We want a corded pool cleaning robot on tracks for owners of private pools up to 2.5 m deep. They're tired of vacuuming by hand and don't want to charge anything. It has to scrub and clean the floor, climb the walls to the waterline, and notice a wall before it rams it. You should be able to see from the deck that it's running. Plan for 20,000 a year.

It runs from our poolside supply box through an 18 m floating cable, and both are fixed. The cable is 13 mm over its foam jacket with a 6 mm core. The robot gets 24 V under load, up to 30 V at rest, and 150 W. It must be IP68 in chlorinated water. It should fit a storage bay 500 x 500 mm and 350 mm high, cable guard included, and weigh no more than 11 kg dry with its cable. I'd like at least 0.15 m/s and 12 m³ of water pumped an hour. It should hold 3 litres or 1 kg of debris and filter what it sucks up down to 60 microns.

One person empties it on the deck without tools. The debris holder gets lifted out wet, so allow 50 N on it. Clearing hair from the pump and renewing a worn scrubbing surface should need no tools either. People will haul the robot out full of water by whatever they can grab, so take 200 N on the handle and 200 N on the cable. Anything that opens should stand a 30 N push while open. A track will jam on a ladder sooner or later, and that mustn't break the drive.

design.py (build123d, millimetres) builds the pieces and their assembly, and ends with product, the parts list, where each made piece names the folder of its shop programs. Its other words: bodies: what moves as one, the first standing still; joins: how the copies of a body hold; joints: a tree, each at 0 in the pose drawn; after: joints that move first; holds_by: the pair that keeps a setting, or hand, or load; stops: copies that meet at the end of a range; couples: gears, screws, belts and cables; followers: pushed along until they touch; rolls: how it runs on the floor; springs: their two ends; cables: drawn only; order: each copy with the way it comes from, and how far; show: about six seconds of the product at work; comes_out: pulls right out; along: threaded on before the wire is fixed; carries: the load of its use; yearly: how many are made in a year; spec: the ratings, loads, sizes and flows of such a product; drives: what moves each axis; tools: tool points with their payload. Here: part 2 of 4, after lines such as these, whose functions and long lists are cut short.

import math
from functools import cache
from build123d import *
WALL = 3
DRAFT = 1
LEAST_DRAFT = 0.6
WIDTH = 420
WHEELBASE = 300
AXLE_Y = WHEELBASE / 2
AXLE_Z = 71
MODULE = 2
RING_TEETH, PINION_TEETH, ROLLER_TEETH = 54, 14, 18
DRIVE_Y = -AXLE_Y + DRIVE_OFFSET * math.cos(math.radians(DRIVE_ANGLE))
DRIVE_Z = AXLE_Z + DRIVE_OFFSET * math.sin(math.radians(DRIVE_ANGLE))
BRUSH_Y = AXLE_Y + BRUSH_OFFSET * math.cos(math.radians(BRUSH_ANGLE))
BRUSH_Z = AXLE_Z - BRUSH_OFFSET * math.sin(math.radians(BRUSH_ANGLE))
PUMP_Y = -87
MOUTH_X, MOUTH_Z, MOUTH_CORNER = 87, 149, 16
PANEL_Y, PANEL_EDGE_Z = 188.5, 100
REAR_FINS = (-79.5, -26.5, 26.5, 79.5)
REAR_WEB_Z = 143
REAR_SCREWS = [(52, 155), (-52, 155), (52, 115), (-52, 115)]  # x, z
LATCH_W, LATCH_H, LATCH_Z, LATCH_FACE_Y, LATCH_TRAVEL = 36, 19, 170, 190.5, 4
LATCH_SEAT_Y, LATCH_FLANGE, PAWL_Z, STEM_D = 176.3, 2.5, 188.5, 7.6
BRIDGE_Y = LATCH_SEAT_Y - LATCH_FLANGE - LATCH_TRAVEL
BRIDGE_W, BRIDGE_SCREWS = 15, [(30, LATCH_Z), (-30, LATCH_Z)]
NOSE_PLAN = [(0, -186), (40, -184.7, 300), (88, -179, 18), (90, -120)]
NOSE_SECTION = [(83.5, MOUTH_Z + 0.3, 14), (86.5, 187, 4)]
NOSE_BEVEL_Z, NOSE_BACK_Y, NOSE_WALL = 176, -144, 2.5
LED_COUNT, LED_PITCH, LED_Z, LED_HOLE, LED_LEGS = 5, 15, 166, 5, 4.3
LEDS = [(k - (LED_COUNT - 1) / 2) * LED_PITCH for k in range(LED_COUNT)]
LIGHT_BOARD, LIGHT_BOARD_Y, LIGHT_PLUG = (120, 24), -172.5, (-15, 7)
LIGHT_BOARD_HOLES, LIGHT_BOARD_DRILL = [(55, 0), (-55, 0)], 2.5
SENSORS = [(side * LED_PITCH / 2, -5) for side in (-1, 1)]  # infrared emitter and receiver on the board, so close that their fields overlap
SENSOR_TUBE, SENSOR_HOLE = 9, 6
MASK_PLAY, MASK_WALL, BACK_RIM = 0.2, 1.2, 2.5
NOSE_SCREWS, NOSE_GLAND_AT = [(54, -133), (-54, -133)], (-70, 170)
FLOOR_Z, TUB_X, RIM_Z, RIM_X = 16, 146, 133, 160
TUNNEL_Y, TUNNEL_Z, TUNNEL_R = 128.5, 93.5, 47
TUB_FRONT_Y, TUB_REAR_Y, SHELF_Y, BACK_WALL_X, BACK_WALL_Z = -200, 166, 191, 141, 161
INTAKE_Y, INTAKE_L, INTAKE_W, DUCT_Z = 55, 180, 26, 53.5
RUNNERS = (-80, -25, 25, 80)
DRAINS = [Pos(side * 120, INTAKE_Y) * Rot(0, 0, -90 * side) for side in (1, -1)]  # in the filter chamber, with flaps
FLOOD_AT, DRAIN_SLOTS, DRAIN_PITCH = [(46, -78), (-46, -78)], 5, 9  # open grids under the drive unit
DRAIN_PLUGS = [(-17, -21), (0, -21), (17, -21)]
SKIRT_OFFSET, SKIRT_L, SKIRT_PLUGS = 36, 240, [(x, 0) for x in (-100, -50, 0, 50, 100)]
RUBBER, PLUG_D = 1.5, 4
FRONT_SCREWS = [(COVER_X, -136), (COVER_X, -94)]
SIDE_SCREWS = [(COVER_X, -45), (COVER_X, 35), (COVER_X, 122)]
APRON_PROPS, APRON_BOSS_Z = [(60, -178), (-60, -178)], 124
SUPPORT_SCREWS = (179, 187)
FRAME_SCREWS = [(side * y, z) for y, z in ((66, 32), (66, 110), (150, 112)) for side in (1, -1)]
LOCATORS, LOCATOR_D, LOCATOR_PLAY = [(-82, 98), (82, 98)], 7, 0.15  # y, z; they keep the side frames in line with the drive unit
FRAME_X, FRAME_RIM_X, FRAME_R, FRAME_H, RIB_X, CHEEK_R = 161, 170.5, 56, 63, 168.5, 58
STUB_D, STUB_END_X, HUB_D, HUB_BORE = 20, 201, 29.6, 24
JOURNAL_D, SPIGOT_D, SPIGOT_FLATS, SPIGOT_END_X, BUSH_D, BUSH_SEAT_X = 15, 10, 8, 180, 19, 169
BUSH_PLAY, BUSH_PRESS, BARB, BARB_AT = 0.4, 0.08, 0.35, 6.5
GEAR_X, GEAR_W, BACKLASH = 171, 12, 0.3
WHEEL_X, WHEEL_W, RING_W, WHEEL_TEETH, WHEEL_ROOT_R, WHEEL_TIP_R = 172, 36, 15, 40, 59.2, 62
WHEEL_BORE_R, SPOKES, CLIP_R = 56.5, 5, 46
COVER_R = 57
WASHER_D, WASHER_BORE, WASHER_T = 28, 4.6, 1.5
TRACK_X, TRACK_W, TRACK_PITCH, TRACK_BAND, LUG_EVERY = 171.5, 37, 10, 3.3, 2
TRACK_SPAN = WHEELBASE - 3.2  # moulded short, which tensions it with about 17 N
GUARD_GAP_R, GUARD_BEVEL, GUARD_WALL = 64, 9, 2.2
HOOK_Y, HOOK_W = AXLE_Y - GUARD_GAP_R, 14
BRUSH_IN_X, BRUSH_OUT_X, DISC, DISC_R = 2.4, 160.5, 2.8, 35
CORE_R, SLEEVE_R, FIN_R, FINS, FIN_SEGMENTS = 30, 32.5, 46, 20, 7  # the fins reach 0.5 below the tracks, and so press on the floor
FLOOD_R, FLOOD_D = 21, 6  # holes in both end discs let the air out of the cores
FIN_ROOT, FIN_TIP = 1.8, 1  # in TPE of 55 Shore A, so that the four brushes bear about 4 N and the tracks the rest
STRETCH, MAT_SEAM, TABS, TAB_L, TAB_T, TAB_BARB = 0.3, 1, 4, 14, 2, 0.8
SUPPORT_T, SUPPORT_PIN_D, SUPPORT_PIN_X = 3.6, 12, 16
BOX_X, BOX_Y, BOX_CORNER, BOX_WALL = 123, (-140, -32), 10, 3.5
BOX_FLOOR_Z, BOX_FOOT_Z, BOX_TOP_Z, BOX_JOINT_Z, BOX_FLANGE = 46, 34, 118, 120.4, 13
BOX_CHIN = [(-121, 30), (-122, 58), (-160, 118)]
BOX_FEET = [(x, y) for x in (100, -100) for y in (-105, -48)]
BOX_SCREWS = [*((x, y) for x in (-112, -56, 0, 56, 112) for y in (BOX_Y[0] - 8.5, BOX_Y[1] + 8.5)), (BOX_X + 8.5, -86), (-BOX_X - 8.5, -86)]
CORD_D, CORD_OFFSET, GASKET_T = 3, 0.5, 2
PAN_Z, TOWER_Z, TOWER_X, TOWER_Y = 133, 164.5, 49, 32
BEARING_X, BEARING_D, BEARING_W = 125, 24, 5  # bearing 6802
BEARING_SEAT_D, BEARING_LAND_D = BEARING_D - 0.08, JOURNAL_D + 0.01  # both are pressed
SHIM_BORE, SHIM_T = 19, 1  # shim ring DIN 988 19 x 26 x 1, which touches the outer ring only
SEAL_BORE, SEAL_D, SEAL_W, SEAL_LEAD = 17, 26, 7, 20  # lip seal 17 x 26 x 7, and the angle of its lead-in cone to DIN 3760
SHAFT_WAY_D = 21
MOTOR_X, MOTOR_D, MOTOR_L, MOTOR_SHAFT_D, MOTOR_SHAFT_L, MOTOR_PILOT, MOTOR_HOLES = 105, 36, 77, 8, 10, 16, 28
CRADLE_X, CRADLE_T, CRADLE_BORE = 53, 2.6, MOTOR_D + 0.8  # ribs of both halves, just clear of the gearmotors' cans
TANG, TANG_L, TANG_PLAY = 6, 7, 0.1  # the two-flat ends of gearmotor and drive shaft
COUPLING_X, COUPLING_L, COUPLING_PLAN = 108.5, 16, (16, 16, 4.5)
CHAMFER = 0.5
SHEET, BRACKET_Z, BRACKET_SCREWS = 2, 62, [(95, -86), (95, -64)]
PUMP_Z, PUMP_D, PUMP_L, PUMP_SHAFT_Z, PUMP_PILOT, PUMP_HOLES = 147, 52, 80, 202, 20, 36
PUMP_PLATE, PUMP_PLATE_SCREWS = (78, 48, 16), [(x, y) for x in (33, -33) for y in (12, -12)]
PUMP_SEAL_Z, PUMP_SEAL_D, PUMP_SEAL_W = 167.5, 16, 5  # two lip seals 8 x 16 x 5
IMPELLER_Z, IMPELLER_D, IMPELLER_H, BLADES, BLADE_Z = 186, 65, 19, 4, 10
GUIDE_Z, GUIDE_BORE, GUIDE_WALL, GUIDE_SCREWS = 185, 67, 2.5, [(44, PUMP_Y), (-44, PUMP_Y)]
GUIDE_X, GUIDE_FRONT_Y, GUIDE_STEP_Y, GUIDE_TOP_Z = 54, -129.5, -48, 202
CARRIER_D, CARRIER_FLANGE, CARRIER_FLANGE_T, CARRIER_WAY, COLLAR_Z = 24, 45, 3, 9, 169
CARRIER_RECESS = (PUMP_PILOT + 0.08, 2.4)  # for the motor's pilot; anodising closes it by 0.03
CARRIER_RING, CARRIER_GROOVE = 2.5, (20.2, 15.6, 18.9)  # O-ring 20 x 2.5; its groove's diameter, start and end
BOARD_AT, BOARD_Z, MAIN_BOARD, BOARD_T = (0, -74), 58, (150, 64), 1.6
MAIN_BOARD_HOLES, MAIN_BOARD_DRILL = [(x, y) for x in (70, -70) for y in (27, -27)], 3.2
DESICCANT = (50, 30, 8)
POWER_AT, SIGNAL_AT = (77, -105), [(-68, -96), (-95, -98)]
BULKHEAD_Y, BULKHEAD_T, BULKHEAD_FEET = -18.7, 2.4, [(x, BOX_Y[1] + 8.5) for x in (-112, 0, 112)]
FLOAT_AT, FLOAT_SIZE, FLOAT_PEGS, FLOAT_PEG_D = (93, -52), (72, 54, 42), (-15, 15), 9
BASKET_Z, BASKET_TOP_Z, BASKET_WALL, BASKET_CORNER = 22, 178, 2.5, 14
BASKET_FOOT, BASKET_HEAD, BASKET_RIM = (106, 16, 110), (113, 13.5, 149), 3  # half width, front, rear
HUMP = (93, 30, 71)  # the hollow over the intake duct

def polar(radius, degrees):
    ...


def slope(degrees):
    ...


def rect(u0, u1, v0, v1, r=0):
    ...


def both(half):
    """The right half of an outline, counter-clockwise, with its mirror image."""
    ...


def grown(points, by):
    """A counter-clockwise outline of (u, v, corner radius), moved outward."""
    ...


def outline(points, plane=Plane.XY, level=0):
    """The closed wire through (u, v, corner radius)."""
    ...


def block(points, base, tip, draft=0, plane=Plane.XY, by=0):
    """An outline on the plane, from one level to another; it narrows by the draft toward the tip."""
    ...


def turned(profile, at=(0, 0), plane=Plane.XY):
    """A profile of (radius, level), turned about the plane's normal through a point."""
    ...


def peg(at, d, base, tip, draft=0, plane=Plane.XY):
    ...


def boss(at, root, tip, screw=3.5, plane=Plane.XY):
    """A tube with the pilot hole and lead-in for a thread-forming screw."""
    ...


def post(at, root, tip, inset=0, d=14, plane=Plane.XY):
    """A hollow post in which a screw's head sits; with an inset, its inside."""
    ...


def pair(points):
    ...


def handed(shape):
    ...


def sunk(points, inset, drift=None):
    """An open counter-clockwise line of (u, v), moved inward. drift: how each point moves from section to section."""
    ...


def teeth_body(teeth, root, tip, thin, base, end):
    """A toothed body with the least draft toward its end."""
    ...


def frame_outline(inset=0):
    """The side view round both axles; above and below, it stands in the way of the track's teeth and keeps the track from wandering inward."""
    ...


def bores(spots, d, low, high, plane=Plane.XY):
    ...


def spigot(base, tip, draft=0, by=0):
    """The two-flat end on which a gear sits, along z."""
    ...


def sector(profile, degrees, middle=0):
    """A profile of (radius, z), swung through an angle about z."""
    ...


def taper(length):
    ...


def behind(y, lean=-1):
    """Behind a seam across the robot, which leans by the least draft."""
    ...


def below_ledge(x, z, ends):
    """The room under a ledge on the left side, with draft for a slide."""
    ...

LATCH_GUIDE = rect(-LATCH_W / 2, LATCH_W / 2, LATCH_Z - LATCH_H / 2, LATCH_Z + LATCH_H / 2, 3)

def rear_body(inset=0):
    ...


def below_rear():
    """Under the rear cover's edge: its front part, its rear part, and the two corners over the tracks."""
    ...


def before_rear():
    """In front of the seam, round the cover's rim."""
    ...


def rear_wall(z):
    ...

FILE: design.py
def make_rear_cover():
    bosses = [boss(at, 1 - PANEL_Y, -rear_wall(at[1] + 3), plane=Plane.XZ) for at in REAR_SCREWS]
    bosses += [boss(at, 1 - PANEL_Y, -BRIDGE_Y, plane=Plane.XZ) for at in BRIDGE_SCREWS]
    with BuildPart() as cover:
        add(rear_body())
        add(rear_body(WALL), mode=Mode.SUBTRACT)
        add(before_rear(), mode=Mode.SUBTRACT)
        add([*bosses, block(LATCH_GUIDE, -LATCH_SEAT_Y, 1 - PANEL_Y, -LEAST_DRAFT, Plane.XZ, by=2.2)])  # with the latch's collar
        # Webs against the chassis' back wall shut the filter chamber
        x, z, tip = BACK_WALL_X - 1, REAR_WEB_Z, rear_wall(BACK_WALL_Z) + 0.1
        channel = [(-x, z), (x, z), (x, 170), (x - 2.2, 170), (x - 2.2, z + 2.2), (2.2 - x, z + 2.2), (2.2 - x, 170), (-x, 170)]
        webs = block(channel, -200, -tip, LEAST_DRAFT, Plane.XZ) & rear_body(1)
        add(webs - (before_rear() & block(rect(-200, 200, 100, 220), BACK_WALL_Z - 3, 220)))
        for x in REAR_FINS:
            fin = block(rect(x - 1.4, x + 1.4, 95, 134), -PANEL_Y + 1, -PANEL_Y - 9, 2 * DRAFT, Plane.XZ)
            add(fin & block([(180, 90), (PANEL_Y + 8.5, 90), (PANEL_Y + 8, 104), (PANEL_Y + 0.6, 134), (180, 134)], x - 3, x + 3, plane=Plane.YZ))
        add(below_rear(), mode=Mode.SUBTRACT)
        add(block(LATCH_GUIDE, -PANEL_Y - 2, -LATCH_SEAT_Y + 1, -LEAST_DRAFT, Plane.XZ, by=0.25), mode=Mode.SUBTRACT)
    return cover.part


def make_latch():
    """Push button and pawl in one, along z from the flange's seat."""
    height = LATCH_FACE_Y - LATCH_SEAT_Y
    reach, tip = PAWL_Z - LATCH_Z, BRIDGE_Y - WALL - 1 - LATCH_SEAT_Y
    with BuildPart() as latch:
        with BuildSketch():
            RectangleRounded(LATCH_W + 0.3, LATCH_H + 0.3, 3.1)
        extrude(amount=height, taper=LEAST_DRAFT)
        chamfer(latch.edges().group_by(Axis.Z)[-1], 0.6)
        with BuildSketch():
            RectangleRounded(LATCH_W + 5, LATCH_H + 5, 4)
            with Locations((0, (reach + 4.5) / 2)):
                Rectangle(16, reach + 4.5)
        extrude(amount=-LATCH_FLANGE)
        add(block([(reach, 0), (reach + 4.5, 0), (reach + 0.8, 2.9), (reach, 2.9)], -7.5, 7.5, plane=Plane.YZ))  # pawl
        add(block(rect(-LATCH_W / 2 + 2, LATCH_W / 2 - 2, -LATCH_H / 2 + 2, LATCH_H / 2 - 2, 1.5), -LATCH_FLANGE, height - 2, LEAST_DRAFT), mode=Mode.SUBTRACT)
        # The stem carries the spring and slides in the bridge
        add(turned([(STEM_D / 2 - 1.7, height - 2), (STEM_D / 2 - 1.45, tip), (STEM_D / 2 - 0.25, tip), (STEM_D / 2, height - 2)]))
    return latch.part


def make_latch_bridge():
    # Seat of the latch spring, and guide and stop of the latch
    with BuildPart() as bridge:
        with BuildSketch():
            SlotOverall(2 * BRIDGE_SCREWS[0][0] + BRIDGE_W, BRIDGE_W)
            Circle(STEM_D / 2 + 0.05, mode=Mode.SUBTRACT)
            with Locations([(x, 0) for x, _ in BRIDGE_SCREWS]):
                Circle(1.95, mode=Mode.SUBTRACT)
        extrude(amount=-WALL)
    return bridge.part


# ---- Light unit ----
def nose_body(inset=0):
    plan = both(NOSE_PLAN)
    front = Solid.make_loft([outline(grown(plan, -by - inset * f), level=z)
                             for z, by, f in ((140, 0, 1), (NOSE_BEVEL_Z - inset * 0.35, 0, 1), (192, 12.5, 1.27))], ruled=True)
    return front & block(both(NOSE_SECTION), -NOSE_BACK_Y - inset, 200, LEAST_DRAFT, Plane.XZ, by=-inset)


def make_light_window():
    """Smoked and unbroken: the lights and the infrared sensor work through it."""
    with BuildPart() as window:
        add(nose_body())
        add(nose_body(NOSE_WALL), mode=Mode.SUBTRACT)
    return window.part


MASK_INSET, MASK_BACK_Y = NOSE_WALL + MASK_PLAY, NOSE_BACK_Y - BACK_RIM


def make_light_mask():
    """Lines the window and carries the board. Its two tubes keep the window's own reflection from the infrared receiver."""
    face, board, bore = -NOSE_PLAN[0][1], -LIGHT_BOARD_Y, SENSOR_TUBE / 2
    eyes = [(x, LED_Z + up) for x, up in SENSORS]
    holes = [((x, LED_Z), LED_HOLE) for x in LEDS] + [(at, SENSOR_HOLE) for at in eyes]
    # Bosses and tubes
    bosses = [boss((x, LED_Z), face, board, 2.2, Plane.XZ) for x, _ in LIGHT_BOARD_HOLES]
    tube = [(bore, board + MASK_PLAY), (bore + 0.9, board + MASK_PLAY), (bore + 1.1, face), (bore - 0.2, face)]
    with BuildPart() as mask:
        add(nose_body(MASK_INSET))
        add(nose_body(MASK_INSET + MASK_WALL).cut(*bosses, *(turned(tube, at, Plane.XZ) for at in eyes)), mode=Mode.SUBTRACT)
        add([behind(MASK_BACK_Y, 0), *(peg(at, d, board, face, DRAFT, Plane.XZ) for at, d in holes)], mode=Mode.SUBTRACT)
    return mask.part


def make_light_back():
    # Welded to the window; its rim keeps the mask in, and two feet hold the unit in the front cover
    face, (low, top) = -NOSE_BACK_Y, NOSE_SECTION
    section = both([low, (top[0] - 0.6, 180), (top[0] - 5.6, top[1])])
    with BuildPart() as back:
        add(block(section, face, face - NOSE_WALL, plane=Plane.XZ))
        add(block(section, face, face + BACK_RIM, plane=Plane.XZ, by=-NOSE_WALL - 0.5))
        add(block(section, face, face + BACK_RIM, plane=Plane.XZ, by=-NOSE_WALL - 2.2), mode=Mode.SUBTRACT)
        for x, y in NOSE_SCREWS:
            add(block(rect(x - 7, x + 7, MOUTH_Z + 0.12, MOUTH_Z + 2.92), -y - 5, face - 1, -LEAST_DRAFT, Plane.XZ))
            add(block([(x - 1.95, y - 1.95, 1.9), (x + 1.95, y - 1.95, 1.9), (x + 2.2, y + 12), (x - 2.2, y + 12)], MOUTH_Z - 1, MOUTH_Z + 4),
                mode=Mode.SUBTRACT)
        add(peg(NOSE_GLAND_AT, 12.2, face - 5, face + 5, plane=Plane.XZ), mode=Mode.SUBTRACT)
    return back.part


# ---- Chassis ----
def tub_body(inset=0):
    """The tub between the two brush tunnels; the inside runs out at the top and the front."""
    side = [(TUB_FRONT_Y, TUNNEL_Z), (-TUNNEL_Y, TUNNEL_Z, TUNNEL_R), (-TUNNEL_Y + 1.5, FLOOR_Z, 7), (TUNNEL_Y - 1.5, FLOOR_Z, 7),
            (TUNNEL_Y, TUNNEL_Z, TUNNEL_R), (SHELF_Y + 5, TUNNEL_Z), (SHELF_Y + 5, 180), (TUB_FRONT_Y, 180)]
    side = [(y - 2 * inset if y < TUB_FRONT_Y + 2 * WALL else y, z + 2 * inset if z > 170 else z, r) for y, z, r in grown(side, -inset)]
    plan = rect(-TUB_X + inset, TUB_X - inset, -230, TUB_REAR_Y - inset, 5 - inset)
    return block(side, -200, 200, plane=Plane.YZ) & block(plan, RIM_Z, 5, LEAST_DRAFT).fuse(block(plan, RIM_Z, 190, -LEAST_DRAFT))


def above_tub(drop=0):
    top = [(TUB_FRONT_Y - 10, TUNNEL_Z + WALL + 0.5), (TUB_FRONT_Y + 3, TUNNEL_Z + WALL + 0.5), (-189, 116), (-170, RIM_Z), (TUB_REAR_Y - 4, RIM_Z),
           (TUB_REAR_Y - 4, 200), (TUB_FRONT_Y - 10, 200)]
    edge = [(66, BACK_WALL_Z), (70, BACK_WALL_Z - 3), (BACK_WALL_X - 0.4, BACK_WALL_Z - 3), (BACK_WALL_X, RIM_Z)]
    back = both([*edge, (200, RIM_Z), (200, 200)])
    return [block([(y, z - drop) for y, z in top], -200, 200, plane=Plane.YZ),
            block([(x, z - drop) for x, z in back], -TUB_REAR_Y - 10, -TUB_REAR_Y + 10, plane=Plane.XZ)]


def drive_slots(by=0):
    return handed(block([(DRIVE_Y - 8.6, DRIVE_Z - 8.6, 8.5), (DRIVE_Y + 8.6, DRIVE_Z - 8.6, 8.5), (DRIVE_Y + 9.3, 140), (DRIVE_Y - 9.3, 140)], TUB_X - 8,
                        RIM_X + 1, plane=Plane.YZ, by=by))


INTAKE = rect(-INTAKE_L / 2, INTAKE_L / 2, INTAKE_Y - INTAKE_W / 2, INTAKE_Y + INTAKE_W / 2, 5)
POSTS = [(at, FLOOR_Z, BOX_FOOT_Z) for at in BOX_FEET] + [(at, TUNNEL_Z, APRON_BOSS_Z) for at in APRON_PROPS]
SKIRT_AT = [(0, INTAKE_Y + side * SKIRT_OFFSET) for side in (1, -1)]


def shelf_top(y):
    return TUNNEL_Z + WALL - taper(max(y - TUB_REAR_Y + 2, 0))


def locator(at, *turns):
    """A pin of one blade, or of two crossed ones, for a hole in the side frame."""
    r, seat = LOCATOR_D / 2, FRAME_X + WALL
    pin = turned([(0, TUB_X - 2), (r + taper(seat - TUB_X + 2), TUB_X - 2), (r, seat), (r - 0.8, seat + 1.5), (0, seat + 1.5)])
    blades = [block(rect(-1.3, 1.3, -LOCATOR_D, LOCATOR_D), TUB_X - 2, seat + 2, LEAST_DRAFT).rotate(Axis.Z, turn) for turn in turns]
    return [Location(Plane.YZ) * Pos(at) * (pin & blade) for blade in blades]


def foot_cup(at, stretch):
    """A rim on a post, which takes a foot of the drive unit."""
    r = 4.6 + LOCATOR_PLAY / 2
    seat = rect(at[0] - r - stretch, at[0] + r + stretch, at[1] - r, at[1] + r, r)
    return peg(at, 14.6, BOX_FOOT_Z, BOX_FOOT_Z + 2.5, DRAFT).cut(block(seat, BOX_FOOT_Z, BOX_FOOT_Z + 3, -DRAFT),
                                                                  block(seat, BOX_FOOT_Z + 1.7, BOX_FOOT_Z + 3, -30))


def make_chassis():
    floor = FLOOR_Z + WALL
    shelf = [(TUB_REAR_Y - 2, TUNNEL_Z - 1.4), (170, TUNNEL_Z - 0.2), (175.5, TUNNEL_Z), (SHELF_Y, TUNNEL_Z),
             *((y, shelf_top(y)) for y in (SHELF_Y, TUB_REAR_Y - 2))]
    with BuildPart() as chassis:
        add(tub_body())
        add(tub_body(WALL), mode=Mode.SUBTRACT)
        add(above_tub(), mode=Mode.SUBTRACT)
        add(block(shelf, -TUB_X + 8, TUB_X - 8, plane=Plane.YZ))
        # Rim for the covers' screws, bosses for the side frames
        add(handed(block(rect(TUB_X - 1, RIM_X, -146, 140, 1), RIM_Z - 4, RIM_Z) - below_ledge(TUB_X, RIM_Z - WALL, (-200, 200))))
        web = block([(TUB_X - 1, RIM_Z - 16), (RIM_X, RIM_Z - 4), (RIM_X, RIM_Z - 1), (TUB_X - 1, RIM_Z - 1)], 0, 200, plane=Plane.XZ)
        for y in (y + dy for _, y in FRONT_SCREWS for dy in (-7, 7)):  # gussets take the pull on the handle
            add(handed(web & block(rect(y - 1.1, y + 1.1, 100, RIM_Z), TUB_X - 1, RIM_X, LEAST_DRAFT, Plane.YZ)))
        add([b for at in FRAME_SCREWS for b in handed(boss(at, TUB_X - 2, FRAME_X, 4.2, Plane.YZ))])
        add([half for blade in (*locator(LOCATORS[0], 0, 90), *locator(LOCATORS[1], 0)) for half in handed(blade)])
        add(drive_slots(), mode=Mode.SUBTRACT)
        # Two ribs hold the bulkhead's foot
        add([block(rect(3 - TUB_X, TUB_X - 3, y, y + 2), floor - 1, floor + 3) for y in (BULKHEAD_Y - 2.25, BULKHEAD_Y + BULKHEAD_T + 0.25)])
        # Intake duct, posts of drive unit and front cover, runners under the basket
        add([block(INTAKE, floor - 1, DUCT_Z, LEAST_DRAFT, by=2.9), *(post(at, root + WALL - 1, tip, d=15) for at, root, tip in POSTS)])
        add([foot_cup(at, stretch) for at, stretch in zip(BOX_FEET[::2], (0, 0.4))])
        add([block(rect(x - 1.1, x + 1.1, y0, y1), floor - 1, BASKET_Z) for x in RUNNERS for y0, y1 in ((BASKET_FOOT[1], HUMP[1] + 2), (80, 108))])
        add([block(rect(x - 1.25, x + 1.25, HUMP[1], INTAKE[0][1] - 1), floor - 1, DUCT_Z - 1, LEAST_DRAFT) for x in RUNNERS])
        add([block(INTAKE, FLOOR_Z - 1, DUCT_Z + 1, LEAST_DRAFT, by=0.3), *(post(at, root - 1, tip, WALL, 15) for at, root, tip in POSTS)], mode=Mode.SUBTRACT)
        # Drain grids, and holes for the plugs of flaps and skirts
        with BuildSketch(Plane.XY.offset(FLOOR_Z)):
            with Locations(*DRAINS, *FLOOD_AT), GridLocations(DRAIN_PITCH, 1, DRAIN_SLOTS, 1):
                RectangleRounded(5.5, 26, 2)
            with Locations(DRAINS), Locations(DRAIN_PLUGS):
                Circle(PLUG_D / 2 + 0.1)
            with Locations(SKIRT_AT), Locations(SKIRT_PLUGS):
                Circle(PLUG_D / 2 + 0.1)
        extrude(amount=WALL, mode=Mode.SUBTRACT)
        holes = bores(BOX_FEET, 4.6, FLOOR_Z, BOX_FOOT_Z + 1) + bores(pair(FRONT_SCREWS + SIDE_SCREWS), 3.9, RIM_Z - 4, RIM_Z + 1)
        holes += bores([(0, side * y) for y in SUPPORT_SCREWS for side in (1, -1)], 3.9, TUNNEL_Z - 2, TUNNEL_Z + 5)
        add(holes + bores(REAR_SCREWS, 3.9, -TUB_REAR_Y - 2, -TUB_REAR_Y + 6, Plane.XZ), mode=Mode.SUBTRACT)
    return chassis.part


def plug(at, grip, way=1):
    """A pull-through plug of a rubber piece, from z = 0 through a wall."""
    return turned([(r, way * z) for r, z in ((0, 0), (PLUG_D / 2, 0), (PLUG_D / 2, grip), (PLUG_D / 2 + 0.7, grip), (PLUG_D / 2 + 0.7, grip + 0.5),
                                             (1, grip + 2.5), (0, grip + 2.5))], at)


def make_drain_flap():
    # Hangs under a drain grid, and suction shuts it
    with BuildPart() as flap:
        with BuildSketch():
            with Locations((0, -4)):
                RectangleRounded(52, 46, 4)
        extrude(amount=-RUBBER)
        add([plug(at, WALL) for at in DRAIN_PLUGS])
    return flap.part


def make_skirt_strip():
    # Slit rubber lip beside the intake
    with BuildPart() as strip:
        with BuildSketch(Plane.YZ):
            Polygon((-5, 0), (-5, -RUBBER), (4.2, -RUBBER), (4.6, -FLOOR_Z + 3), (5.8, -FLOOR_Z + 3), (6.2, 0), align=None)
        extrude(amount=SKIRT_L / 2, both=True)
        with Locations((0, 5, -FLOOR_Z + 4)), GridLocations(20, 1, 11, 1):
            Box(1.2, 6, 14, mode=Mode.SUBTRACT)
        add([plug(at, WALL) for at in SKIRT_PLUGS])
    return strip.part


# ---- Side frame, wheels, tracks ----
BUSH_SEATS = [(side * y, z) for y, z in ((BRUSH_Y, BRUSH_Z), (DRIVE_Y, DRIVE_Z)) for side in (1, -1)]
AXLES = [(-AXLE_Y, AXLE_Z), (AXLE_Y, AXLE_Z)]
PLATE_OUT_X = FRAME_X + WALL
HUB_L = STUB_END_X - WHEEL_X - 0.3


def stub_hollow(at):
    return turned([(0, FRAME_X - 1), (STUB_D / 2 - 1, FRAME_X - 1), (STUB_D / 2 - 1.2, FRAME_RIM_X - 4), (STUB_D / 2 - 2.8, FRAME_RIM_X - 2),
                   (STUB_D / 2 - 3.3, STUB_END_X - WALL), (0, STUB_END_X - WALL)], at, Plane.YZ)


def make_side_frame():
    """Left and right are the same piece, turned round."""
    with BuildPart() as frame:
        add(block(frame_outline(), FRAME_X, FRAME_RIM_X, DRAFT, Plane.YZ))
        add(block(frame_outline(2.6), FRAME_RIM_X, PLATE_OUT_X, DRAFT, Plane.YZ), mode=Mode.SUBTRACT)
        ribs = [rect(y - 1.1, y + 1.1, AXLE_Z - FRAME_H + 1, AXLE_Z + FRAME_H - 1) for y in (-97, -45, 0, 45, 97)]
        ribs += [rect(-HOOK_Y + 8, HOOK_Y - 8, AXLE_Z - 1.1, AXLE_Z + 1.1)]
        ribs += [rect(side * AXLE_Y - FRAME_R + 1, side * AXLE_Y + FRAME_R - 1, AXLE_Z - 1.1, AXLE_Z + 1.1) for side in (1, -1)]
        add([block(rib, PLATE_OUT_X - 1, RIB_X, DRAFT, Plane.YZ) for rib in ribs])
        # Stub axles with their shoulders, and seats for the bushes
        stub = [(0, FRAME_X), (STUB_D / 2 + 2, FRAME_X), (STUB_D / 2 + 1.8, FRAME_RIM_X), (STUB_D / 2, FRAME_RIM_X),
                (STUB_D / 2 - taper(HUB_L + 1), STUB_END_X - 0.8), (STUB_D / 2 - 1.1, STUB_END_X), (0, STUB_END_X)]
        add([turned(stub, at, Plane.YZ) for at in AXLES] + [peg(at, BUSH_D + 5.4, FRAME_X, BUSH_SEAT_X, DRAFT, Plane.YZ) for at in BUSH_SEATS])
        add([stub_hollow(at) for at in AXLES], mode=Mode.SUBTRACT)
        add([boss(at, STUB_END_X - 1, STUB_END_X - 16, 4.2, Plane.YZ) for at in AXLES])
        add(bores(AXLES, 3.4, STUB_END_X - 5, STUB_END_X + 1, Plane.YZ) + bores(FRAME_SCREWS, 4.6, FRAME_X - 1, FRAME_RIM_X, Plane.YZ), mode=Mode.SUBTRACT)
        add(bores(LOCATORS, LOCATOR_D + LOCATOR_PLAY, FRAME_X - 1, FRAME_RIM_X, Plane.YZ), mode=Mode.SUBTRACT)
        step = BUSH_SEAT_X - BARB_AT + 0.15
        seat = [(0, FRAME_X - 1), (BUSH_D / 2 + 0.7, FRAME_X - 1), (BUSH_D / 2 + 0.7, step), (BUSH_D / 2, step),
                (BUSH_D / 2, BUSH_SEAT_X - 0.4), (BUSH_D / 2 + 0.4, BUSH_SEAT_X), (0, BUSH_SEAT_X)]
        add([turned(seat, at, Plane.YZ) for at in BUSH_SEATS], mode=Mode.SUBTRACT)
        for side in (1, -1):  # windows for the guard's hooks
            ends = sorted((side * (HOOK_Y - 5), side * (HOOK_Y - 0.4)))
            add(block(rect(*ends, AXLE_Z - HOOK_W / 2 - 0.3, AXLE_Z + HOOK_W / 2 + 0.3), FRAME_X - 1, FRAME_RIM_X, plane=Plane.YZ), mode=Mode.SUBTRACT)
    return frame.part

def make_shaft_bush():
    # Water-lubricated bearing of drive shafts and brushes; its barb catches behind a step in the side frame
    bore, outside, length, flange = (JOURNAL_D + BUSH_PLAY) / 2, (BUSH_D + BUSH_PRESS) / 2, BUSH_SEAT_X - FRAME_X, GEAR_X - BUSH_SEAT_X - 0.3
    with BuildPart() as bush:
        with BuildSketch(Plane.XZ):
            Polygon((bore + 0.4, -flange), (BUSH_D / 2 + 2.5, -flange), (BUSH_D / 2 + 2.5, 0), (outside, 0), (outside, BARB_AT), (BUSH_D / 2 + BARB, BARB_AT),
                    (BUSH_D / 2 + BARB, BARB_AT + 0.3), (outside - 0.3, length), (bore + 0.4, length), (bore, length - 0.4), (bore, 0.4 - flange), align=None)
        revolve(axis=Axis.Z)
    return bush.part


def bush_keys(by=0):
    key = block(rect(HUB_BORE / 2 - 1, HUB_BORE / 2 + 0.8, -1, 1), 0, 10 + by, LEAST_DRAFT, by=by)
    return [key.rotate(Axis.Z, 72 * k) for k in range(5)]


def make_wheel_bush():
    # Keyed in the wheel's hub, and shut in between frame and washer
    bore, outside, flange = (STUB_D + BUSH_PLAY) / 2, (HUB_BORE + BUSH_PRESS) / 2, WHEEL_X - FRAME_RIM_X - 0.2
    end, mouth, toe = outside - taper(HUB_L - 0.5), bore + taper(flange), bore - taper(HUB_L)
    with BuildPart() as bush:
        with BuildSketch(Plane.XZ):
            Polygon((mouth + 0.4, -flange), (HUB_D / 2, -flange), (HUB_D / 2, 0), (outside, 0), (end, HUB_L - 0.5), (end - 0.5, HUB_L),
                    (toe + 0.4, HUB_L), (toe, HUB_L - 0.4), (mouth, 0.4 - flange), align=None)
        revolve(axis=Axis.Z)
        add(bush_keys())
    return bush.part


WEB_Z = RING_W + 0.5
CLIP_Z = WHEEL_W - 2.5
SPOKE_TURNS = [360 * k / SPOKES + 180 / WHEEL_TEETH for k in range(SPOKES)]


def wheel_outline(loss, level):
    points, step = [], 360 / WHEEL_TEETH
    for k in range(WHEEL_TEETH):
        for r, half in ((WHEEL_ROOT_R, -2.7), (WHEEL_TIP_R, -2.1), (WHEEL_TIP_R, 2.1), (WHEEL_ROOT_R, 2.7)):
            points.append(polar(r - loss, k * step + math.degrees((half - math.copysign(loss, half)) / r)))
    return outline(points, level=level)


def make_wheel():
    """Ring gear inboard, track teeth outboard; along z."""
    pitch, web = MODULE * RING_TEETH / 2, RING_W + WALL
    spoke = block(rect(HUB_D / 2 - 1, WHEEL_BORE_R + 0.5, -1.1, 1.1), RING_W + 1, RING_W + 10, DRAFT)
    clip = [(CLIP_R, web), (CLIP_R + 2.3, web), (CLIP_R + 2, WHEEL_W), (CLIP_R + 0.6, WHEEL_W), (CLIP_R - 0.7, CLIP_Z + 0.6), (CLIP_R - 0.7, CLIP_Z),
            (CLIP_R - 0.2, CLIP_Z)]
    with BuildPart() as wheel:
        add(peg((0, 0), 2 * WHEEL_ROOT_R + 0.1, WEB_Z, 0, DRAFT))
        add(Solid.make_loft([wheel_outline(0, WEB_Z), wheel_outline(taper(WHEEL_W - WEB_Z), WHEEL_W)], ruled=True))
        # Ring gear, fluted dish, hub, spokes, windows and the cover's clips
        add(teeth_body(RING_TEETH, pitch - 0.62 * MODULE, pitch + 1.25 * MODULE, -BACKLASH - 0.2, 0, RING_W), mode=Mode.SUBTRACT)
        add(peg((0, 0), 2 * WHEEL_BORE_R, WHEEL_W, web, DRAFT), mode=Mode.SUBTRACT)
        add([peg(polar(WHEEL_BORE_R - 1.5, 360 * k / WHEEL_TEETH), 4.2, WHEEL_W, web, DRAFT) for k in range(WHEEL_TEETH)], mode=Mode.SUBTRACT)
        add(turned([(0, 0), (HUB_D / 2 - 0.3, 0), (HUB_D / 2, WEB_Z), (HUB_D / 2 - 0.3, HUB_L), (0, HUB_L)]))
        add([spoke.rotate(Axis.Z, turn) for turn in SPOKE_TURNS])
        add([sector(rect(22, CLIP_R, RING_W, web), 40, turn + 180 / SPOKES) for turn in SPOKE_TURNS], mode=Mode.SUBTRACT)
        add([(sector(clip, 20) & block(rect(40, 52, -4.5, 4.5), web, WHEEL_W, DRAFT)).rotate(Axis.Z, turn + 180 / SPOKES) for turn in SPOKE_TURNS])
        add(turned([(0, 0), (HUB_BORE / 2 + 0.4, 0), (HUB_BORE / 2, 0.4), (HUB_BORE / 2 - taper(HUB_L), HUB_L), (0, HUB_L)]), mode=Mode.SUBTRACT)
        add(bush_keys(0.12), mode=Mode.SUBTRACT)
    return wheel.part


def make_wheel_cover():
    # Along z, from the wheel's outer face; the wheel's clips catch its ring by 0.45, and let go when a blade levers it aside
    top, neck, catch = WIDTH / 2 - WHEEL_X - WHEEL_W, CLIP_R - 0.8, CLIP_Z - WHEEL_W - 0.1
    with BuildPart() as cover:
        with BuildSketch(Plane.XZ):
            Polygon((0, top), (0, top - 3.2), (neck - 1.9, top - 3.2), (neck - 1.7, -6), (neck - 0.4, -6), (neck + 0.55, catch - 0.8), (neck + 0.55, catch),
                    (neck, catch), (neck, 0), (COVER_R, 0), (COVER_R, 1.2), (COVER_R - 3, top), align=None)
        revolve(axis=Axis.Z)
    return cover.part


def make_axle_washer():
    # Keeps a wheel on its stub axle
    with BuildPart() as washer:
        with BuildSketch():
            Circle(WASHER_D / 2)
            Circle(WASHER_BORE / 2, mode=Mode.SUBTRACT)
        extrude(amount=WASHER_T)
    return washer.part


def along_track(run):
    """Place on the track's inner face, so far from the top of the front wheel; y points outward."""
    half = WHEELBASE + WHEEL_TEETH * TRACK_PITCH / 2
    lap, run = divmod(run, half)
    bend = max(run - WHEELBASE, 0) / (WHEEL_TEETH * TRACK_PITCH) * 360
    return Rot(0, 0, 180 * lap) * Pos(TRACK_SPAN * (min(run / WHEELBASE, 1) - 0.5), 0) * Rot(0, 0, -bend) * Pos(0, WHEEL_TIP_R)


TRACK_TEETH = round(2 * WHEELBASE / TRACK_PITCH) + WHEEL_TEETH
GUIDE_RIB = WHEEL_X + WEB_Z - 0.4 - TRACK_X


def make_track():
    """In its own plane, z across; the rib inside runs behind the wheels' teeth."""
    depth, lug_h = WHEEL_TIP_R - WHEEL_ROOT_R - 0.1, AXLE_Z - WHEEL_TIP_R
    tooth = [(-2.35, 0.05), (-1.65, -depth), (1.65, -depth), (2.35, 0.05)]
    inside = [tuple((along_track((k + 0.5) * TRACK_PITCH) * Pos(spot)).position)[:2] for k in range(TRACK_TEETH) for spot in tooth][::-1]
    lug = Solid.make_loft([outline(rect(-w, w, end - TRACK_W, -end), Plane((0, 0, 0), (1, 0, 0), (0, 1, 0)), h)
                           for w, end, h in ((2.4, 0.2, TRACK_BAND - 0.4), (1.3, 0.9, lug_h - 2), (0.9, 2.6, lug_h))], ruled=True)
    with BuildPart() as track:
        with BuildSketch():
            SlotCenterToCenter(TRACK_SPAN, 2 * (WHEEL_TIP_R + TRACK_BAND))
        extrude(amount=TRACK_W)
        add(block(inside, 0, TRACK_W), mode=Mode.SUBTRACT)
        with BuildSketch(Plane.XY.offset(GUIDE_RIB)):
            SlotCenterToCenter(TRACK_SPAN, 2 * (WHEEL_TIP_R + 1))
            SlotCenterToCenter(TRACK_SPAN, 2 * (WHEEL_TIP_R - depth + 0.3), mode=Mode.SUBTRACT)
        extrude(amount=-2.5)
        add([along_track(k * TRACK_PITCH) * lug for k in range(0, TRACK_TEETH, LUG_EVERY)])
    return track.part


def guard_body(inset=0):
    def ring(by, x):
        high, r, tip = CHEEK_R - by, GUARD_GAP_R + by, CHEEK_R - 2.6 - by * 1.1 + inset * 0.75
        y = AXLE_Y - math.sqrt(r * r - tip * tip)
        corners = [[(y, -high), (y, -tip)], [(y, -tip), (AXLE_Y - r, 0), (y, tip)], [(y, tip), (y, high)], [(y, high), (-y, high)]]
        runs = [[(x, side * u, AXLE_Z + side * v) for u, v in run] for side in (1, -1) for run in corners]
        return Wire([Edge.make_line(*run) if len(run) == 2 else Edge.make_three_point_arc(*run) for run in runs])

    face = WIDTH / 2
    return Solid.make_loft([ring(inset, RIB_X - inset), ring(0.5 + inset, face - 4.5 - inset * 0.65),
                            ring(GUARD_BEVEL + inset * 0.25, face - inset)], ruled=True)


def make_side_guard():
    root, catch, tip = WIDTH / 2 - 5, FRAME_X - 0.1, FRAME_X - 6
    hook = [(x, HOOK_Y + y) for x, y in ((tip, -2.4), (root, -3), (root, -1), (RIB_X, -0.5), (catch, -0.55), (catch, 1.3), (catch - 0.7, 1.3),
                                         (tip, -1.2))]
    width = block(rect(-100, 100, AXLE_Z - HOOK_W / 2, AXLE_Z + HOOK_W / 2), tip, root, -LEAST_DRAFT, Plane.YZ)
    with BuildPart() as guard:
        add(guard_body())
        add(guard_body(GUARD_WALL), mode=Mode.SUBTRACT)
        for side in (1, -1):  # hooks that catch behind the side frame
            add(block([(x, side * y) for x, y in hook], 0, 2 * AXLE_Z) & width)
    return guard.part


def spur_gear(teeth):
    # A gear with a two-flat socket and a screw hole, along z
    pitch, hub = MODULE * teeth / 2, SPIGOT_D / 2 + 2
    root = pitch - 1.25 * MODULE
    with BuildPart() as gear:
        add(teeth_body(teeth, root, pitch + MODULE, BACKLASH / 2, 0, GEAR_W))
        add([spigot(0, SPIGOT_END_X - GEAR_X, LEAST_DRAFT, 0.12), peg((0, 0), 4.4, 0, GEAR_W)], mode=Mode.SUBTRACT)
        add(turned([(hub - 0.1, GEAR_W), (hub + 0.1, 2), (root - 2.7, 2), (root - 2.5, GEAR_W)]), mode=Mode.SUBTRACT)
    return gear.part


def make_drive_gear():
    return spur_gear(PINION_TEETH)


def make_roller_gear():
    return spur_gear(ROLLER_TEETH)


# ---- Brushes: along z, which is x on the robot ----
SLEEVE_X = BRUSH_IN_X + DISC, BRUSH_OUT_X - DISC
CORE_TAPER = (SLEEVE_X[1] - SLEEVE_X[0]) * slope(0.55)
CORE_BORE_R = CORE_R - CORE_TAPER - 1.3


TAB_X = [SLEEVE_X[0] + (k + 0.5) * (SLEEVE_X[1] - SLEEVE_X[0]) / TABS for k in range(TABS)]


def core_bore(x):
    return CORE_BORE_R - CORE_TAPER * (x - SLEEVE_X[0]) / (SLEEVE_X[1] - SLEEVE_X[0])


def tab_slots():
    """A row of slots through the core, each for a pair of the sleeve's tabs."""
    half = MAT_SEAM / 2 + TAB_T
    return [block(rect(-half, half, x - TAB_L / 2 - 0.3, x + TAB_L / 2 + 0.3), CORE_BORE_R - 3, CORE_R + 1, -LEAST_DRAFT, Plane.YZ) for x in TAB_X]


def flood_holes(low, high):
    return bores([polar(FLOOD_R, 45 + 90 * k) for k in range(4)], FLOOD_D, low, high)


def make_brush_core():
    # Tube, outer end disc and journal in one
    inner, outer = SLEEVE_X
    with BuildPart() as core:
        with BuildSketch(Plane.XZ):
            Polygon((CORE_BORE_R, inner), (CORE_R - CORE_TAPER, inner), (CORE_R, outer), (DISC_R, outer), (DISC_R, BRUSH_OUT_X - 0.8),
                    (DISC_R - 0.8, BRUSH_OUT_X),
                    (JOURNAL_D / 2 + 0.05, BRUSH_OUT_X), (JOURNAL_D / 2 + 0.05 - taper(GEAR_X - BRUSH_OUT_X), GEAR_X), (0, GEAR_X), (0, GEAR_X - 2.5),
                    (4.6, GEAR_X - 2.5),
                    (4.8, outer), (CORE_BORE_R - CORE_TAPER, outer), align=None)
        revolve(axis=Axis.Z)
        add(spigot(GEAR_X, SPIGOT_END_X, LEAST_DRAFT, 0.06))
        add([peg((0, 0), 2.8, GEAR_X - 3, SPIGOT_END_X), *flood_holes(outer - 1, BRUSH_OUT_X), *tab_slots()], mode=Mode.SUBTRACT)
    return core.part


def make_brush_plug():
    """Inner end disc, welded into the core; it runs on the centre support's pin."""
    inner, bore = SLEEVE_X[0], SUPPORT_PIN_D / 2 + 0.15
    with BuildPart() as end:
        with BuildSketch(Plane.XZ):
            Polygon((bore + 0.5, BRUSH_IN_X), (DISC_R - 0.8, BRUSH_IN_X), (DISC_R, BRUSH_IN_X + 0.8), (DISC_R, inner), (CORE_BORE_R - 0.03, inner),
                    (CORE_BORE_R - 0.14, inner + 8),
                    (CORE_BORE_R - 0.7, inner + 9), (CORE_BORE_R - 2, inner + 9), (CORE_BORE_R - 2.2, inner), (bore + 2.6, inner), (bore + 2.4, SUPPORT_PIN_X),
                    (bore - taper(SUPPORT_PIN_X - BRUSH_IN_X), SUPPORT_PIN_X),
                    (bore, BRUSH_IN_X + 0.5), align=None)
        revolve(axis=Axis.Z)
        add(flood_holes(BRUSH_IN_X, inner), mode=Mode.SUBTRACT)
    return end.part


FIN_X = SLEEVE_X[0] + 1, SLEEVE_X[1] - 1
FIN_SLIT = 1.2
FIN_STEP = (FIN_X[1] - FIN_X[0] + FIN_SLIT) / FIN_SEGMENTS


def mat_tab(x):
    """A barbed tab on one edge of the mat; it hooks under the core's wall."""
    near, far, hook = MAT_SEAM / 2, MAT_SEAM / 2 + TAB_T, core_bore(x + TAB_L / 2) - 0.25
    side = [(hook - 3.5, near), (CORE_R, near), (CORE_R, far), (hook, far), (hook, far + TAB_BARB), (hook - 0.6, far + TAB_BARB), (hook - 3.5, near + 1.2)]
    return block(side, x - TAB_L / 2, x + TAB_L / 2)


def make_brush_sleeve():
    """A finned mat that wraps round the core; the owner unhooks and renews it with the brush in place."""
    across = lambda k, thick, back: rect(-thick / 2, thick / 2, FIN_X[0] + k * FIN_STEP + back, FIN_X[0] + (k + 1) * FIN_STEP - FIN_SLIT - back)
    row = [Solid.make_loft([outline(across(k, FIN_ROOT, 0), Plane.YZ, SLEEVE_R - 0.2), outline(across(k, FIN_TIP, 0.2), Plane.YZ, FIN_R)], ruled=True)
           for k in range(FIN_SEGMENTS)]
    with BuildPart() as sleeve:
        add(turned([(CORE_R - CORE_TAPER - STRETCH, SLEEVE_X[0]), (SLEEVE_R, SLEEVE_X[0]), (SLEEVE_R, SLEEVE_X[1]), (CORE_R - STRETCH, SLEEVE_X[1])]))
        add([piece.rotate(Axis.Z, 360 * (k + 0.5) / FINS) for k in range(FINS) for piece in row])
        add(block(rect(0, FIN_R, -MAT_SEAM / 2, MAT_SEAM / 2), *SLEEVE_X), mode=Mode.SUBTRACT)
        add([tab for x in TAB_X for tab in (mat_tab(x), mat_tab(x).mirror(Plane.XZ))])
    return sleeve.part


def make_centre_support():
    # Drawn for the rear brush; its pins carry both halves
    rim = [(BRUSH_Y + 16, BRUSH_Z - 16, 16), (SHELF_Y, TUNNEL_Z), (BRUSH_Y, TUNNEL_Z), (158, TUNNEL_Z - 3.8), (143, 80), (BRUSH_Y - 12, BRUSH_Z - 16, 14)]
    end, screws = SUPPORT_PIN_D / 2 - taper(SUPPORT_PIN_X - BRUSH_IN_X), [(0, y) for y in SUPPORT_SCREWS]
    pin = [(0, 1), (SUPPORT_PIN_D / 2, 1), (end, SUPPORT_PIN_X - 0.8), (end - 0.8, SUPPORT_PIN_X), (0, SUPPORT_PIN_X)]
    with BuildPart() as support:
        add(block(rim, -SUPPORT_T / 2, SUPPORT_T / 2, plane=Plane.YZ))
        add(handed(turned(pin, (BRUSH_Y, BRUSH_Z), Plane.YZ)))
        add([turned([(0, TUNNEL_Z - 12.4), (2.8, TUNNEL_Z - 12.4), (3.5, TUNNEL_Z - 11), (3.5, TUNNEL_Z), (0, TUNNEL_Z)], at) for at in screws])
        add(handed(peg((BRUSH_Y, BRUSH_Z), SUPPORT_PIN_D - 5, SUPPORT_PIN_X + 1, 1.2, DRAFT, Plane.YZ)), mode=Mode.SUBTRACT)
        add(bores(screws, 2.8, TUNNEL_Z - 10.8, TUNNEL_Z + 1), mode=Mode.SUBTRACT)
    return support.part


# ---- Sealed drive unit ----
# Housing, brackets, shafts, pump, bulkhead, floats and main board
BOX_PLAN = rect(-BOX_X, BOX_X, *BOX_Y, BOX_CORNER)
DRIVE_AT = (DRIVE_Y, DRIVE_Z)
SHIM_X = BEARING_X + BEARING_W
BOSS_END_X = SHIM_X + SHIM_T + SEAL_W + 0.5
FLANGE_TOP_Z = BOX_JOINT_Z + BOX_WALL
UNIT_SCREWS = [at for at in BOX_SCREWS if at not in BULKHEAD_FEET]


def box_body(inset=0):
    chin = sunk(BOX_CHIN[::-1], inset)
    body = block(BOX_PLAN, BOX_TOP_Z + 2 * inset, BOX_FLOOR_Z + inset, LEAST_DRAFT, by=-inset + 2 * inset * slope(LEAST_DRAFT))
    return body - block([*chin, (-170, chin[-1][1]), (-170, chin[0][1])], -140, 140, plane=Plane.YZ)


def band(inner, outer, low, high):
    """A ring round the box's rim, between two offsets."""
    return block(BOX_PLAN, low, high, by=outer) - block(BOX_PLAN, low, high, by=inner)


def beside_bearings():
    return handed(below_ledge(BOX_X, BOX_TOP_Z - 3.9, (DRIVE_Y - 17, DRIVE_Y + 17)))


def cradles(front, rear, root, tip):
    """A rib at the tail of each gearmotor; it takes the motor's weight off the bracket when the robot is dropped."""
    rib = block(rect(CRADLE_X - CRADLE_T / 2, CRADLE_X + CRADLE_T / 2, front, rear), root, tip, LEAST_DRAFT)
    return handed(rib - peg(DRIVE_AT, CRADLE_BORE, 0, MOTOR_X, plane=Plane.YZ))


def make_unit_bottom():
    floor, board = BOX_FLOOR_Z + BOX_WALL, [(BOARD_AT[0] + x, BOARD_AT[1] + y) for x, y in MAIN_BOARD_HOLES]
    seats = [(0, BOX_X - 6), (SHAFT_WAY_D / 2, BOX_X - 6), (SHAFT_WAY_D / 2, BEARING_X), (BEARING_SEAT_D / 2, BEARING_X), (BEARING_SEAT_D / 2, SHIM_X - 0.3),
             (BEARING_SEAT_D / 2 + 0.3, SHIM_X), (SEAL_D / 2, SHIM_X), (SEAL_D / 2, BOSS_END_X - 0.5), (SEAL_D / 2 + 0.5, BOSS_END_X), (0, BOSS_END_X)]
    with BuildPart() as box:
        add(box_body())
        add(block(BOX_PLAN, BOX_TOP_Z - 4, BOX_TOP_Z, DRAFT, by=BOX_FLANGE).cut(*beside_bearings()))
        add(handed(peg(DRIVE_AT, SEAL_D + 6.4, BOX_X - 2, BOSS_END_X, DRAFT, Plane.YZ)))
        add(box_body(BOX_WALL), mode=Mode.SUBTRACT)
        # Two ribs form the groove of the cord seal
        add([band(-BOX_WALL, CORD_OFFSET - 2, BOX_TOP_Z, BOX_JOINT_Z), band(CORD_OFFSET + 2, CORD_OFFSET + 3.8, BOX_TOP_Z, BOX_JOINT_Z)])
        add([boss(at, BOX_TOP_Z - 3, BOX_TOP_Z - 11) for at in BOX_SCREWS] + bores(BOX_SCREWS, 8.8, BOX_TOP_Z, BOX_JOINT_Z))
        add([boss(at, BOX_FLOOR_Z + 0.5, BOX_FOOT_Z, 4.2) for at in BOX_FEET])
        add([boss(at, floor - 0.5, BOARD_Z, 2.9) for at in board] + [boss(at, floor - 0.5, BRACKET_Z) for at in pair(BRACKET_SCREWS)])
        add([rib & box_body(BOX_WALL - 0.5) for rib in cradles(BOX_Y[0], BOARD_AT[1] - MAIN_BOARD[1] / 2 - 1, floor - 1, DRIVE_Z - 3)])
        pocket = rect(-DESICCANT[0] / 2, DESICCANT[0] / 2, BOARD_AT[1] - DESICCANT[1] / 2, BOARD_AT[1] + DESICCANT[1] / 2, 2)
        add(block(pocket, floor - 0.5, floor + 5, DRAFT, by=2.4) - block(pocket, floor - 0.5, floor + 5, -DRAFT, by=0.2))
        add(bores(BOX_SCREWS, 2.8, BOX_TOP_Z - 5, BOX_JOINT_Z + 1) + handed(turned(seats, DRIVE_AT, Plane.YZ)), mode=Mode.SUBTRACT)
    return box.part


def hood_body(inset=0):
    pan = block(BOX_PLAN, BOX_JOINT_Z - 2 * inset, PAN_Z - inset, 2 * DRAFT, by=-3.2 - inset)
    tower = rect(-TOWER_X, TOWER_X, PUMP_Y - TOWER_Y, PUMP_Y + TOWER_Y, 26)
    return pan.fuse(block(tower, TOWER_Z - inset, PAN_Z - 5 - inset, -DRAFT, by=-inset))


PEG_AT = [(side * (FLOAT_AT[0] + dx), FLOAT_AT[1]) for dx in FLOAT_PEGS for side in (1, -1)]
PUMP_SCREWS = [(x, PUMP_Y + y) for x, y in PUMP_PLATE_SCREWS]
PUMP_MOTOR_HOLES = [(0, side * PUMP_HOLES / 2) for side in (1, -1)]
PUMP_PLATE_Z, CARRIER_SEAT = PUMP_Z + CARRIER_FLANGE_T, PUMP_SEAL_Z - PUMP_Z
CARRIER_L = CARRIER_SEAT + 2 * PUMP_SEAL_W + 0.5


def make_unit_top():
    inside, bore = TOWER_Z - BOX_WALL, CARRIER_D / 2 + 0.1
    seat = [(0, inside), (bore + 0.5, inside), (bore, inside + 1.2), (bore - 0.07, COLLAR_Z), (0, COLLAR_Z)]
    with BuildPart() as top:
        add(hood_body())
        add(block(BOX_PLAN, BOX_JOINT_Z, BOX_JOINT_Z + BOX_WALL, DRAFT, by=BOX_FLANGE))
        add(band(-6.6, -BOX_WALL - 0.25, BOX_JOINT_Z - 3, BOX_JOINT_Z))
        add(peg((0, PUMP_Y), CARRIER_D + 6.4, TOWER_Z - 1, COLLAR_Z, DRAFT))
        add(hood_body(BOX_WALL), mode=Mode.SUBTRACT)
        add([boss(at, TOWER_Z - BOX_WALL + 0.5, PUMP_PLATE_Z + SHEET) for at in PUMP_SCREWS] + [boss(at, TOWER_Z - 0.5, GUIDE_Z) for at in GUIDE_SCREWS])
        add(cradles(BOX_Y[0] + BOX_WALL + 2, DRIVE_Y + CRADLE_BORE / 2 + 8, PAN_Z - BOX_WALL + 0.5, DRIVE_Z + 7))
        add([turned([(2.2, PAN_Z - 0.5), (FLOAT_PEG_D / 2 + 0.15, PAN_Z - 0.5), (FLOAT_PEG_D / 2 - 0.15, PAN_Z + 25), (FLOAT_PEG_D / 2 - 1, PAN_Z + 26),
                     (2.5, PAN_Z + 26)], at) for at in PEG_AT])
        add([turned(seat, (0, PUMP_Y)), *bores(BOX_SCREWS, 3.9, BOX_JOINT_Z - 1, BOX_JOINT_Z + 5), peg(POWER_AT, 20.2, PAN_Z - 5, PAN_Z + 1),
             *bores(SIGNAL_AT, 12.2, PAN_Z - 5, PAN_Z + 1)], mode=Mode.SUBTRACT)
    return top.part


def make_seal_carrier():
    """Centres the pump's lip seals on the motor's pilot. It is bolted to the motor's face, on thermal paste, and carries the heat out into the pumped water."""
    body, (groove, low, high), seat, way = CARRIER_D / 2 - 0.05, CARRIER_GROOVE, PUMP_SEAL_D / 2, CARRIER_WAY / 2
    flange, (recess, depth) = CARRIER_FLANGE / 2, CARRIER_RECESS
    with BuildPart() as carrier:
        with BuildSketch(Plane.XZ):
            Polygon((way, depth), (recess / 2, depth), (recess / 2, CHAMFER), (recess / 2 + CHAMFER, 0), (flange - CHAMFER, 0), (flange, CHAMFER),
                    (flange, CARRIER_FLANGE_T), (body, CARRIER_FLANGE_T),
                    (body, low), (groove / 2, low), (groove / 2, high), (body, high), (body, CARRIER_L - CHAMFER), (body - CHAMFER, CARRIER_L),
                    (seat + CHAMFER, CARRIER_L), (seat, CARRIER_L - CHAMFER), (seat, CARRIER_SEAT), (way, CARRIER_SEAT), align=None)
        revolve(axis=Axis.Z)
        with Locations(PUMP_MOTOR_HOLES):
            Hole(4.5 / 2)
    return carrier.part


BRACKET_FOOT_X = BRACKET_SCREWS[0][0] - 7
BRACKET_FOOT_Y = (-94, -56)
BRACKET_WEB = [(DRIVE_Y - 8, DRIVE_Z - 18, 3), (BRACKET_FOOT_Y[0], BRACKET_Z + 2 * SHEET + 3), (BRACKET_FOOT_Y[0], BRACKET_Z + 2 * SHEET),
               (BRACKET_FOOT_Y[1], BRACKET_Z + 2 * SHEET),
               (BRACKET_FOOT_Y[1], 78, 3), (DRIVE_Y + 16, DRIVE_Z + 19, 6), (DRIVE_Y - 18, DRIVE_Z + 19, 8), (DRIVE_Y - 18, DRIVE_Z - 3, 8)]
MOTOR_SCREWS = [(DRIVE_Y + dy, DRIVE_Z + dz) for dy, dz in (polar(MOTOR_HOLES / 2, a) for a in (0, 90, 180))]


def make_left_motor_bracket():
    with BuildPart() as bracket:
        with BuildSketch(Plane.YZ.offset(MOTOR_X)):
            add(Face(outline(BRACKET_WEB)))
            with Locations(DRIVE_AT):
                Circle(MOTOR_PILOT / 2 + 0.1, mode=Mode.SUBTRACT)
            with Locations(MOTOR_SCREWS):
                Circle(1.7, mode=Mode.SUBTRACT)
        extrude(amount=SHEET)
        foot = [(BRACKET_FOOT_X, BRACKET_Z), (MOTOR_X + SHEET, BRACKET_Z, 2 * SHEET), (MOTOR_X + SHEET, BRACKET_Z + 2 * SHEET),
                (MOTOR_X, BRACKET_Z + 2 * SHEET), (MOTOR_X, BRACKET_Z + SHEET, SHEET), (BRACKET_FOOT_X, BRACKET_Z + SHEET)]
        add(block(foot, -BRACKET_FOOT_Y[0], -BRACKET_FOOT_Y[1], plane=Plane.XZ))
        add(bores(BRACKET_SCREWS, 3.9, BRACKET_Z - 1, BRACKET_Z + 3), mode=Mode.SUBTRACT)
    return bracket.part


def make_right_motor_bracket():
    with BuildPart() as bracket:
        add(make_left_motor_bracket().mirror(Plane.YZ))
    return bracket.part


PUMP_PLATE_HOLES = [(CARRIER_D + 0.2, 0, 0), *((3.9, *at) for at in PUMP_PLATE_SCREWS), *((4.5, *at) for at in PUMP_MOTOR_HOLES)]


def make_pump_plate():
    with BuildPart() as plate:
        with BuildSketch():
            RectangleRounded(*PUMP_PLATE)
            for d, x, y in PUMP_PLATE_HOLES:
                with Locations((x, y)):
                    Circle(d / 2, mode=Mode.SUBTRACT)
        extrude(amount=SHEET)
    return plate.part


SHAFT_X = BEARING_X - TANG_L
SHAFT_L, SHOULDER_L, SHAFT_THREAD, SHAFT_TAP = SPIGOT_END_X - SHAFT_X, GEAR_X - SHAFT_X, 10, 14
SEAL_LAND = SHIM_X - SHAFT_X, BOSS_END_X + 0.5 - SHAFT_X
SEAL_CONE = (SEAL_BORE - JOURNAL_D) / 2 / slope(SEAL_LEAD)


def make_drive_shaft():
    """Along z: tang, seat and shoulder for the bearing, the seal's land with its cone, journal, and two flats and M4 for the drive gear."""
    seat, land, journal, end = BEARING_LAND_D / 2, SEAL_BORE / 2, JOURNAL_D / 2, SPIGOT_D / 2
    flat = [(TANG / 2 - CHAMFER, 0), (SEAL_BORE, 0), (SEAL_BORE, TANG_L), (TANG / 2, TANG_L), (TANG / 2, CHAMFER)]
    with BuildPart() as shaft:
        with BuildSketch(Plane.XZ):
            Polygon((0, 0), (seat - CHAMFER, 0), (seat, CHAMFER), (seat, SEAL_LAND[0]), (land, SEAL_LAND[0]), (land, SEAL_LAND[1]),
                    (journal, SEAL_LAND[1] + SEAL_CONE), (journal, SHOULDER_L - CHAMFER), (journal - CHAMFER, SHOULDER_L), (end, SHOULDER_L),
                    (end, SHAFT_L - CHAMFER), (end - CHAMFER, SHAFT_L), (0, SHAFT_L), align=None)
        revolve(axis=Axis.Z)
        add(handed(block(flat, -SEAL_BORE, SEAL_BORE, plane=Plane.XZ)), mode=Mode.SUBTRACT)
        with Locations([(0, side * (SPIGOT_FLATS / 2 + 2), SHOULDER_L) for side in (1, -1)]):
            Box(JOURNAL_D, 4, 12, align=(Align.CENTER, Align.CENTER, Align.MIN), mode=Mode.SUBTRACT)
        add(turned([(0, SHAFT_L), (2.2, SHAFT_L), (2, SHAFT_L - 0.2), (2, SHAFT_L - SHAFT_THREAD), (1.65, SHAFT_L - SHAFT_THREAD), (1.65, SHAFT_L - SHAFT_TAP),
                    (0, SHAFT_L - SHAFT_TAP - 1)]), mode=Mode.SUBTRACT)
    return shaft.part


def make_drive_coupling():
    """Oldham slider, greased: it floats on the two crossed tangs, and passes torque but no side load to the gearmotor."""
    with BuildPart() as slider:
        with BuildSketch():
            RectangleRounded(*COUPLING_PLAN)
        extrude(amount=COUPLING_L)
        with Locations((0, 0, TANG_L / 2), Pos(0, 0, COUPLING_L - TANG_L / 2) * Rot(0, 0, 90)):
            Box(COUPLING_PLAN[0], TANG + TANG_PLAY, TANG_L, mode=Mode.SUBTRACT)
    return slider.part


BLADE = ((10.5, 5.6, 9, 2.4), (33.5, 18.5, 7, 1.8))  # at root and tip: radius, half chord, rise, thickness


def blade_body(down=None):
    """One twisted blade on the x axis; with down, all under its middle. Its low edge leads when it turns counter-clockwise, seen from above."""
    wires = []
    for r, chord, rise, thick in BLADE:
        low, high, t = BLADE_Z - rise / 2, BLADE_Z + rise / 2, thick * math.hypot(1, rise / 2 / chord) / 2
        section = [(-chord, high - t), (chord, low - t), (chord, low + t), (-chord, high + t)]
        shadow = [(-chord, down), (chord, down), (chord, low), (-chord, high)]
        wires.append(outline(section if down is None else shadow, Plane.YZ, r - 1.5 * (r < 20)))
    return Solid.make_loft(wires, ruled=True)


def blade_shadows():
    return [blade_body(-30).rotate(Axis.Z, 360 * k / BLADES) for k in range(BLADES)]


def make_impeller():
    socket, hub = PUMP_SHAFT_Z - IMPELLER_Z, 12
    with BuildPart() as impeller:
        # The hub's draft runs upward, but downward under the blades
        add(turned([(0, 0), (hub, 0), (hub - 0.3, IMPELLER_H - 1), (hub - 1.3, IMPELLER_H), (0, IMPELLER_H)]))
        add([shadow - peg((0, 0), 2 * hub - 1.4, 0, IMPELLER_H, -DRAFT) for shadow in blade_shadows()], mode=Mode.SUBTRACT)
        add([blade_body().rotate(Axis.Z, 360 * k / BLADES) for k in range(BLADES)])
        Cylinder(IMPELLER_D / 2, 3 * IMPELLER_H, mode=Mode.INTERSECT)
        add(turned([(6.5, 0), (6.8, socket), (8.9, socket), (9.2, 0)]), mode=Mode.SUBTRACT)
        add([peg((0, 0), MOTOR_SHAFT_D + 0.06, socket, 0, -LEAST_DRAFT) & block(rect(-5, 5, -5, 3.53), socket, 0, -LEAST_DRAFT),
             peg((0, 0), 4.4, 0, IMPELLER_H)], mode=Mode.SUBTRACT)
    return impeller.part


def guide_body(inset=0):
    """The hood over the pump's tower; it rises at the rear, where it is open to the bulkhead."""
    plan = [(-GUIDE_X, GUIDE_FRONT_Y, 40), (GUIDE_X, GUIDE_FRONT_Y, 40), (GUIDE_X - 3.2, 0), (3.2 - GUIDE_X, 0)]
    walls = block(plan, GUIDE_TOP_Z - inset, FLANGE_TOP_Z - 1 - inset, -LEAST_DRAFT, by=-inset - 0.15)
    roof = GUIDE_Z + GUIDE_WALL - inset
    return walls - block([(-140, roof), (GUIDE_STEP_Y + inset - 1, roof), (GUIDE_STEP_Y + inset, 210), (-140, 210)], -70, 70, plane=Plane.YZ)


def under_guide():
    return [block(BOX_PLAN, BOX_JOINT_Z, PAN_Z + 0.2, 2 * DRAFT, by=-2.95), block(rect(-70, 70, -140, 10), 100, FLANGE_TOP_Z + 0.2)]
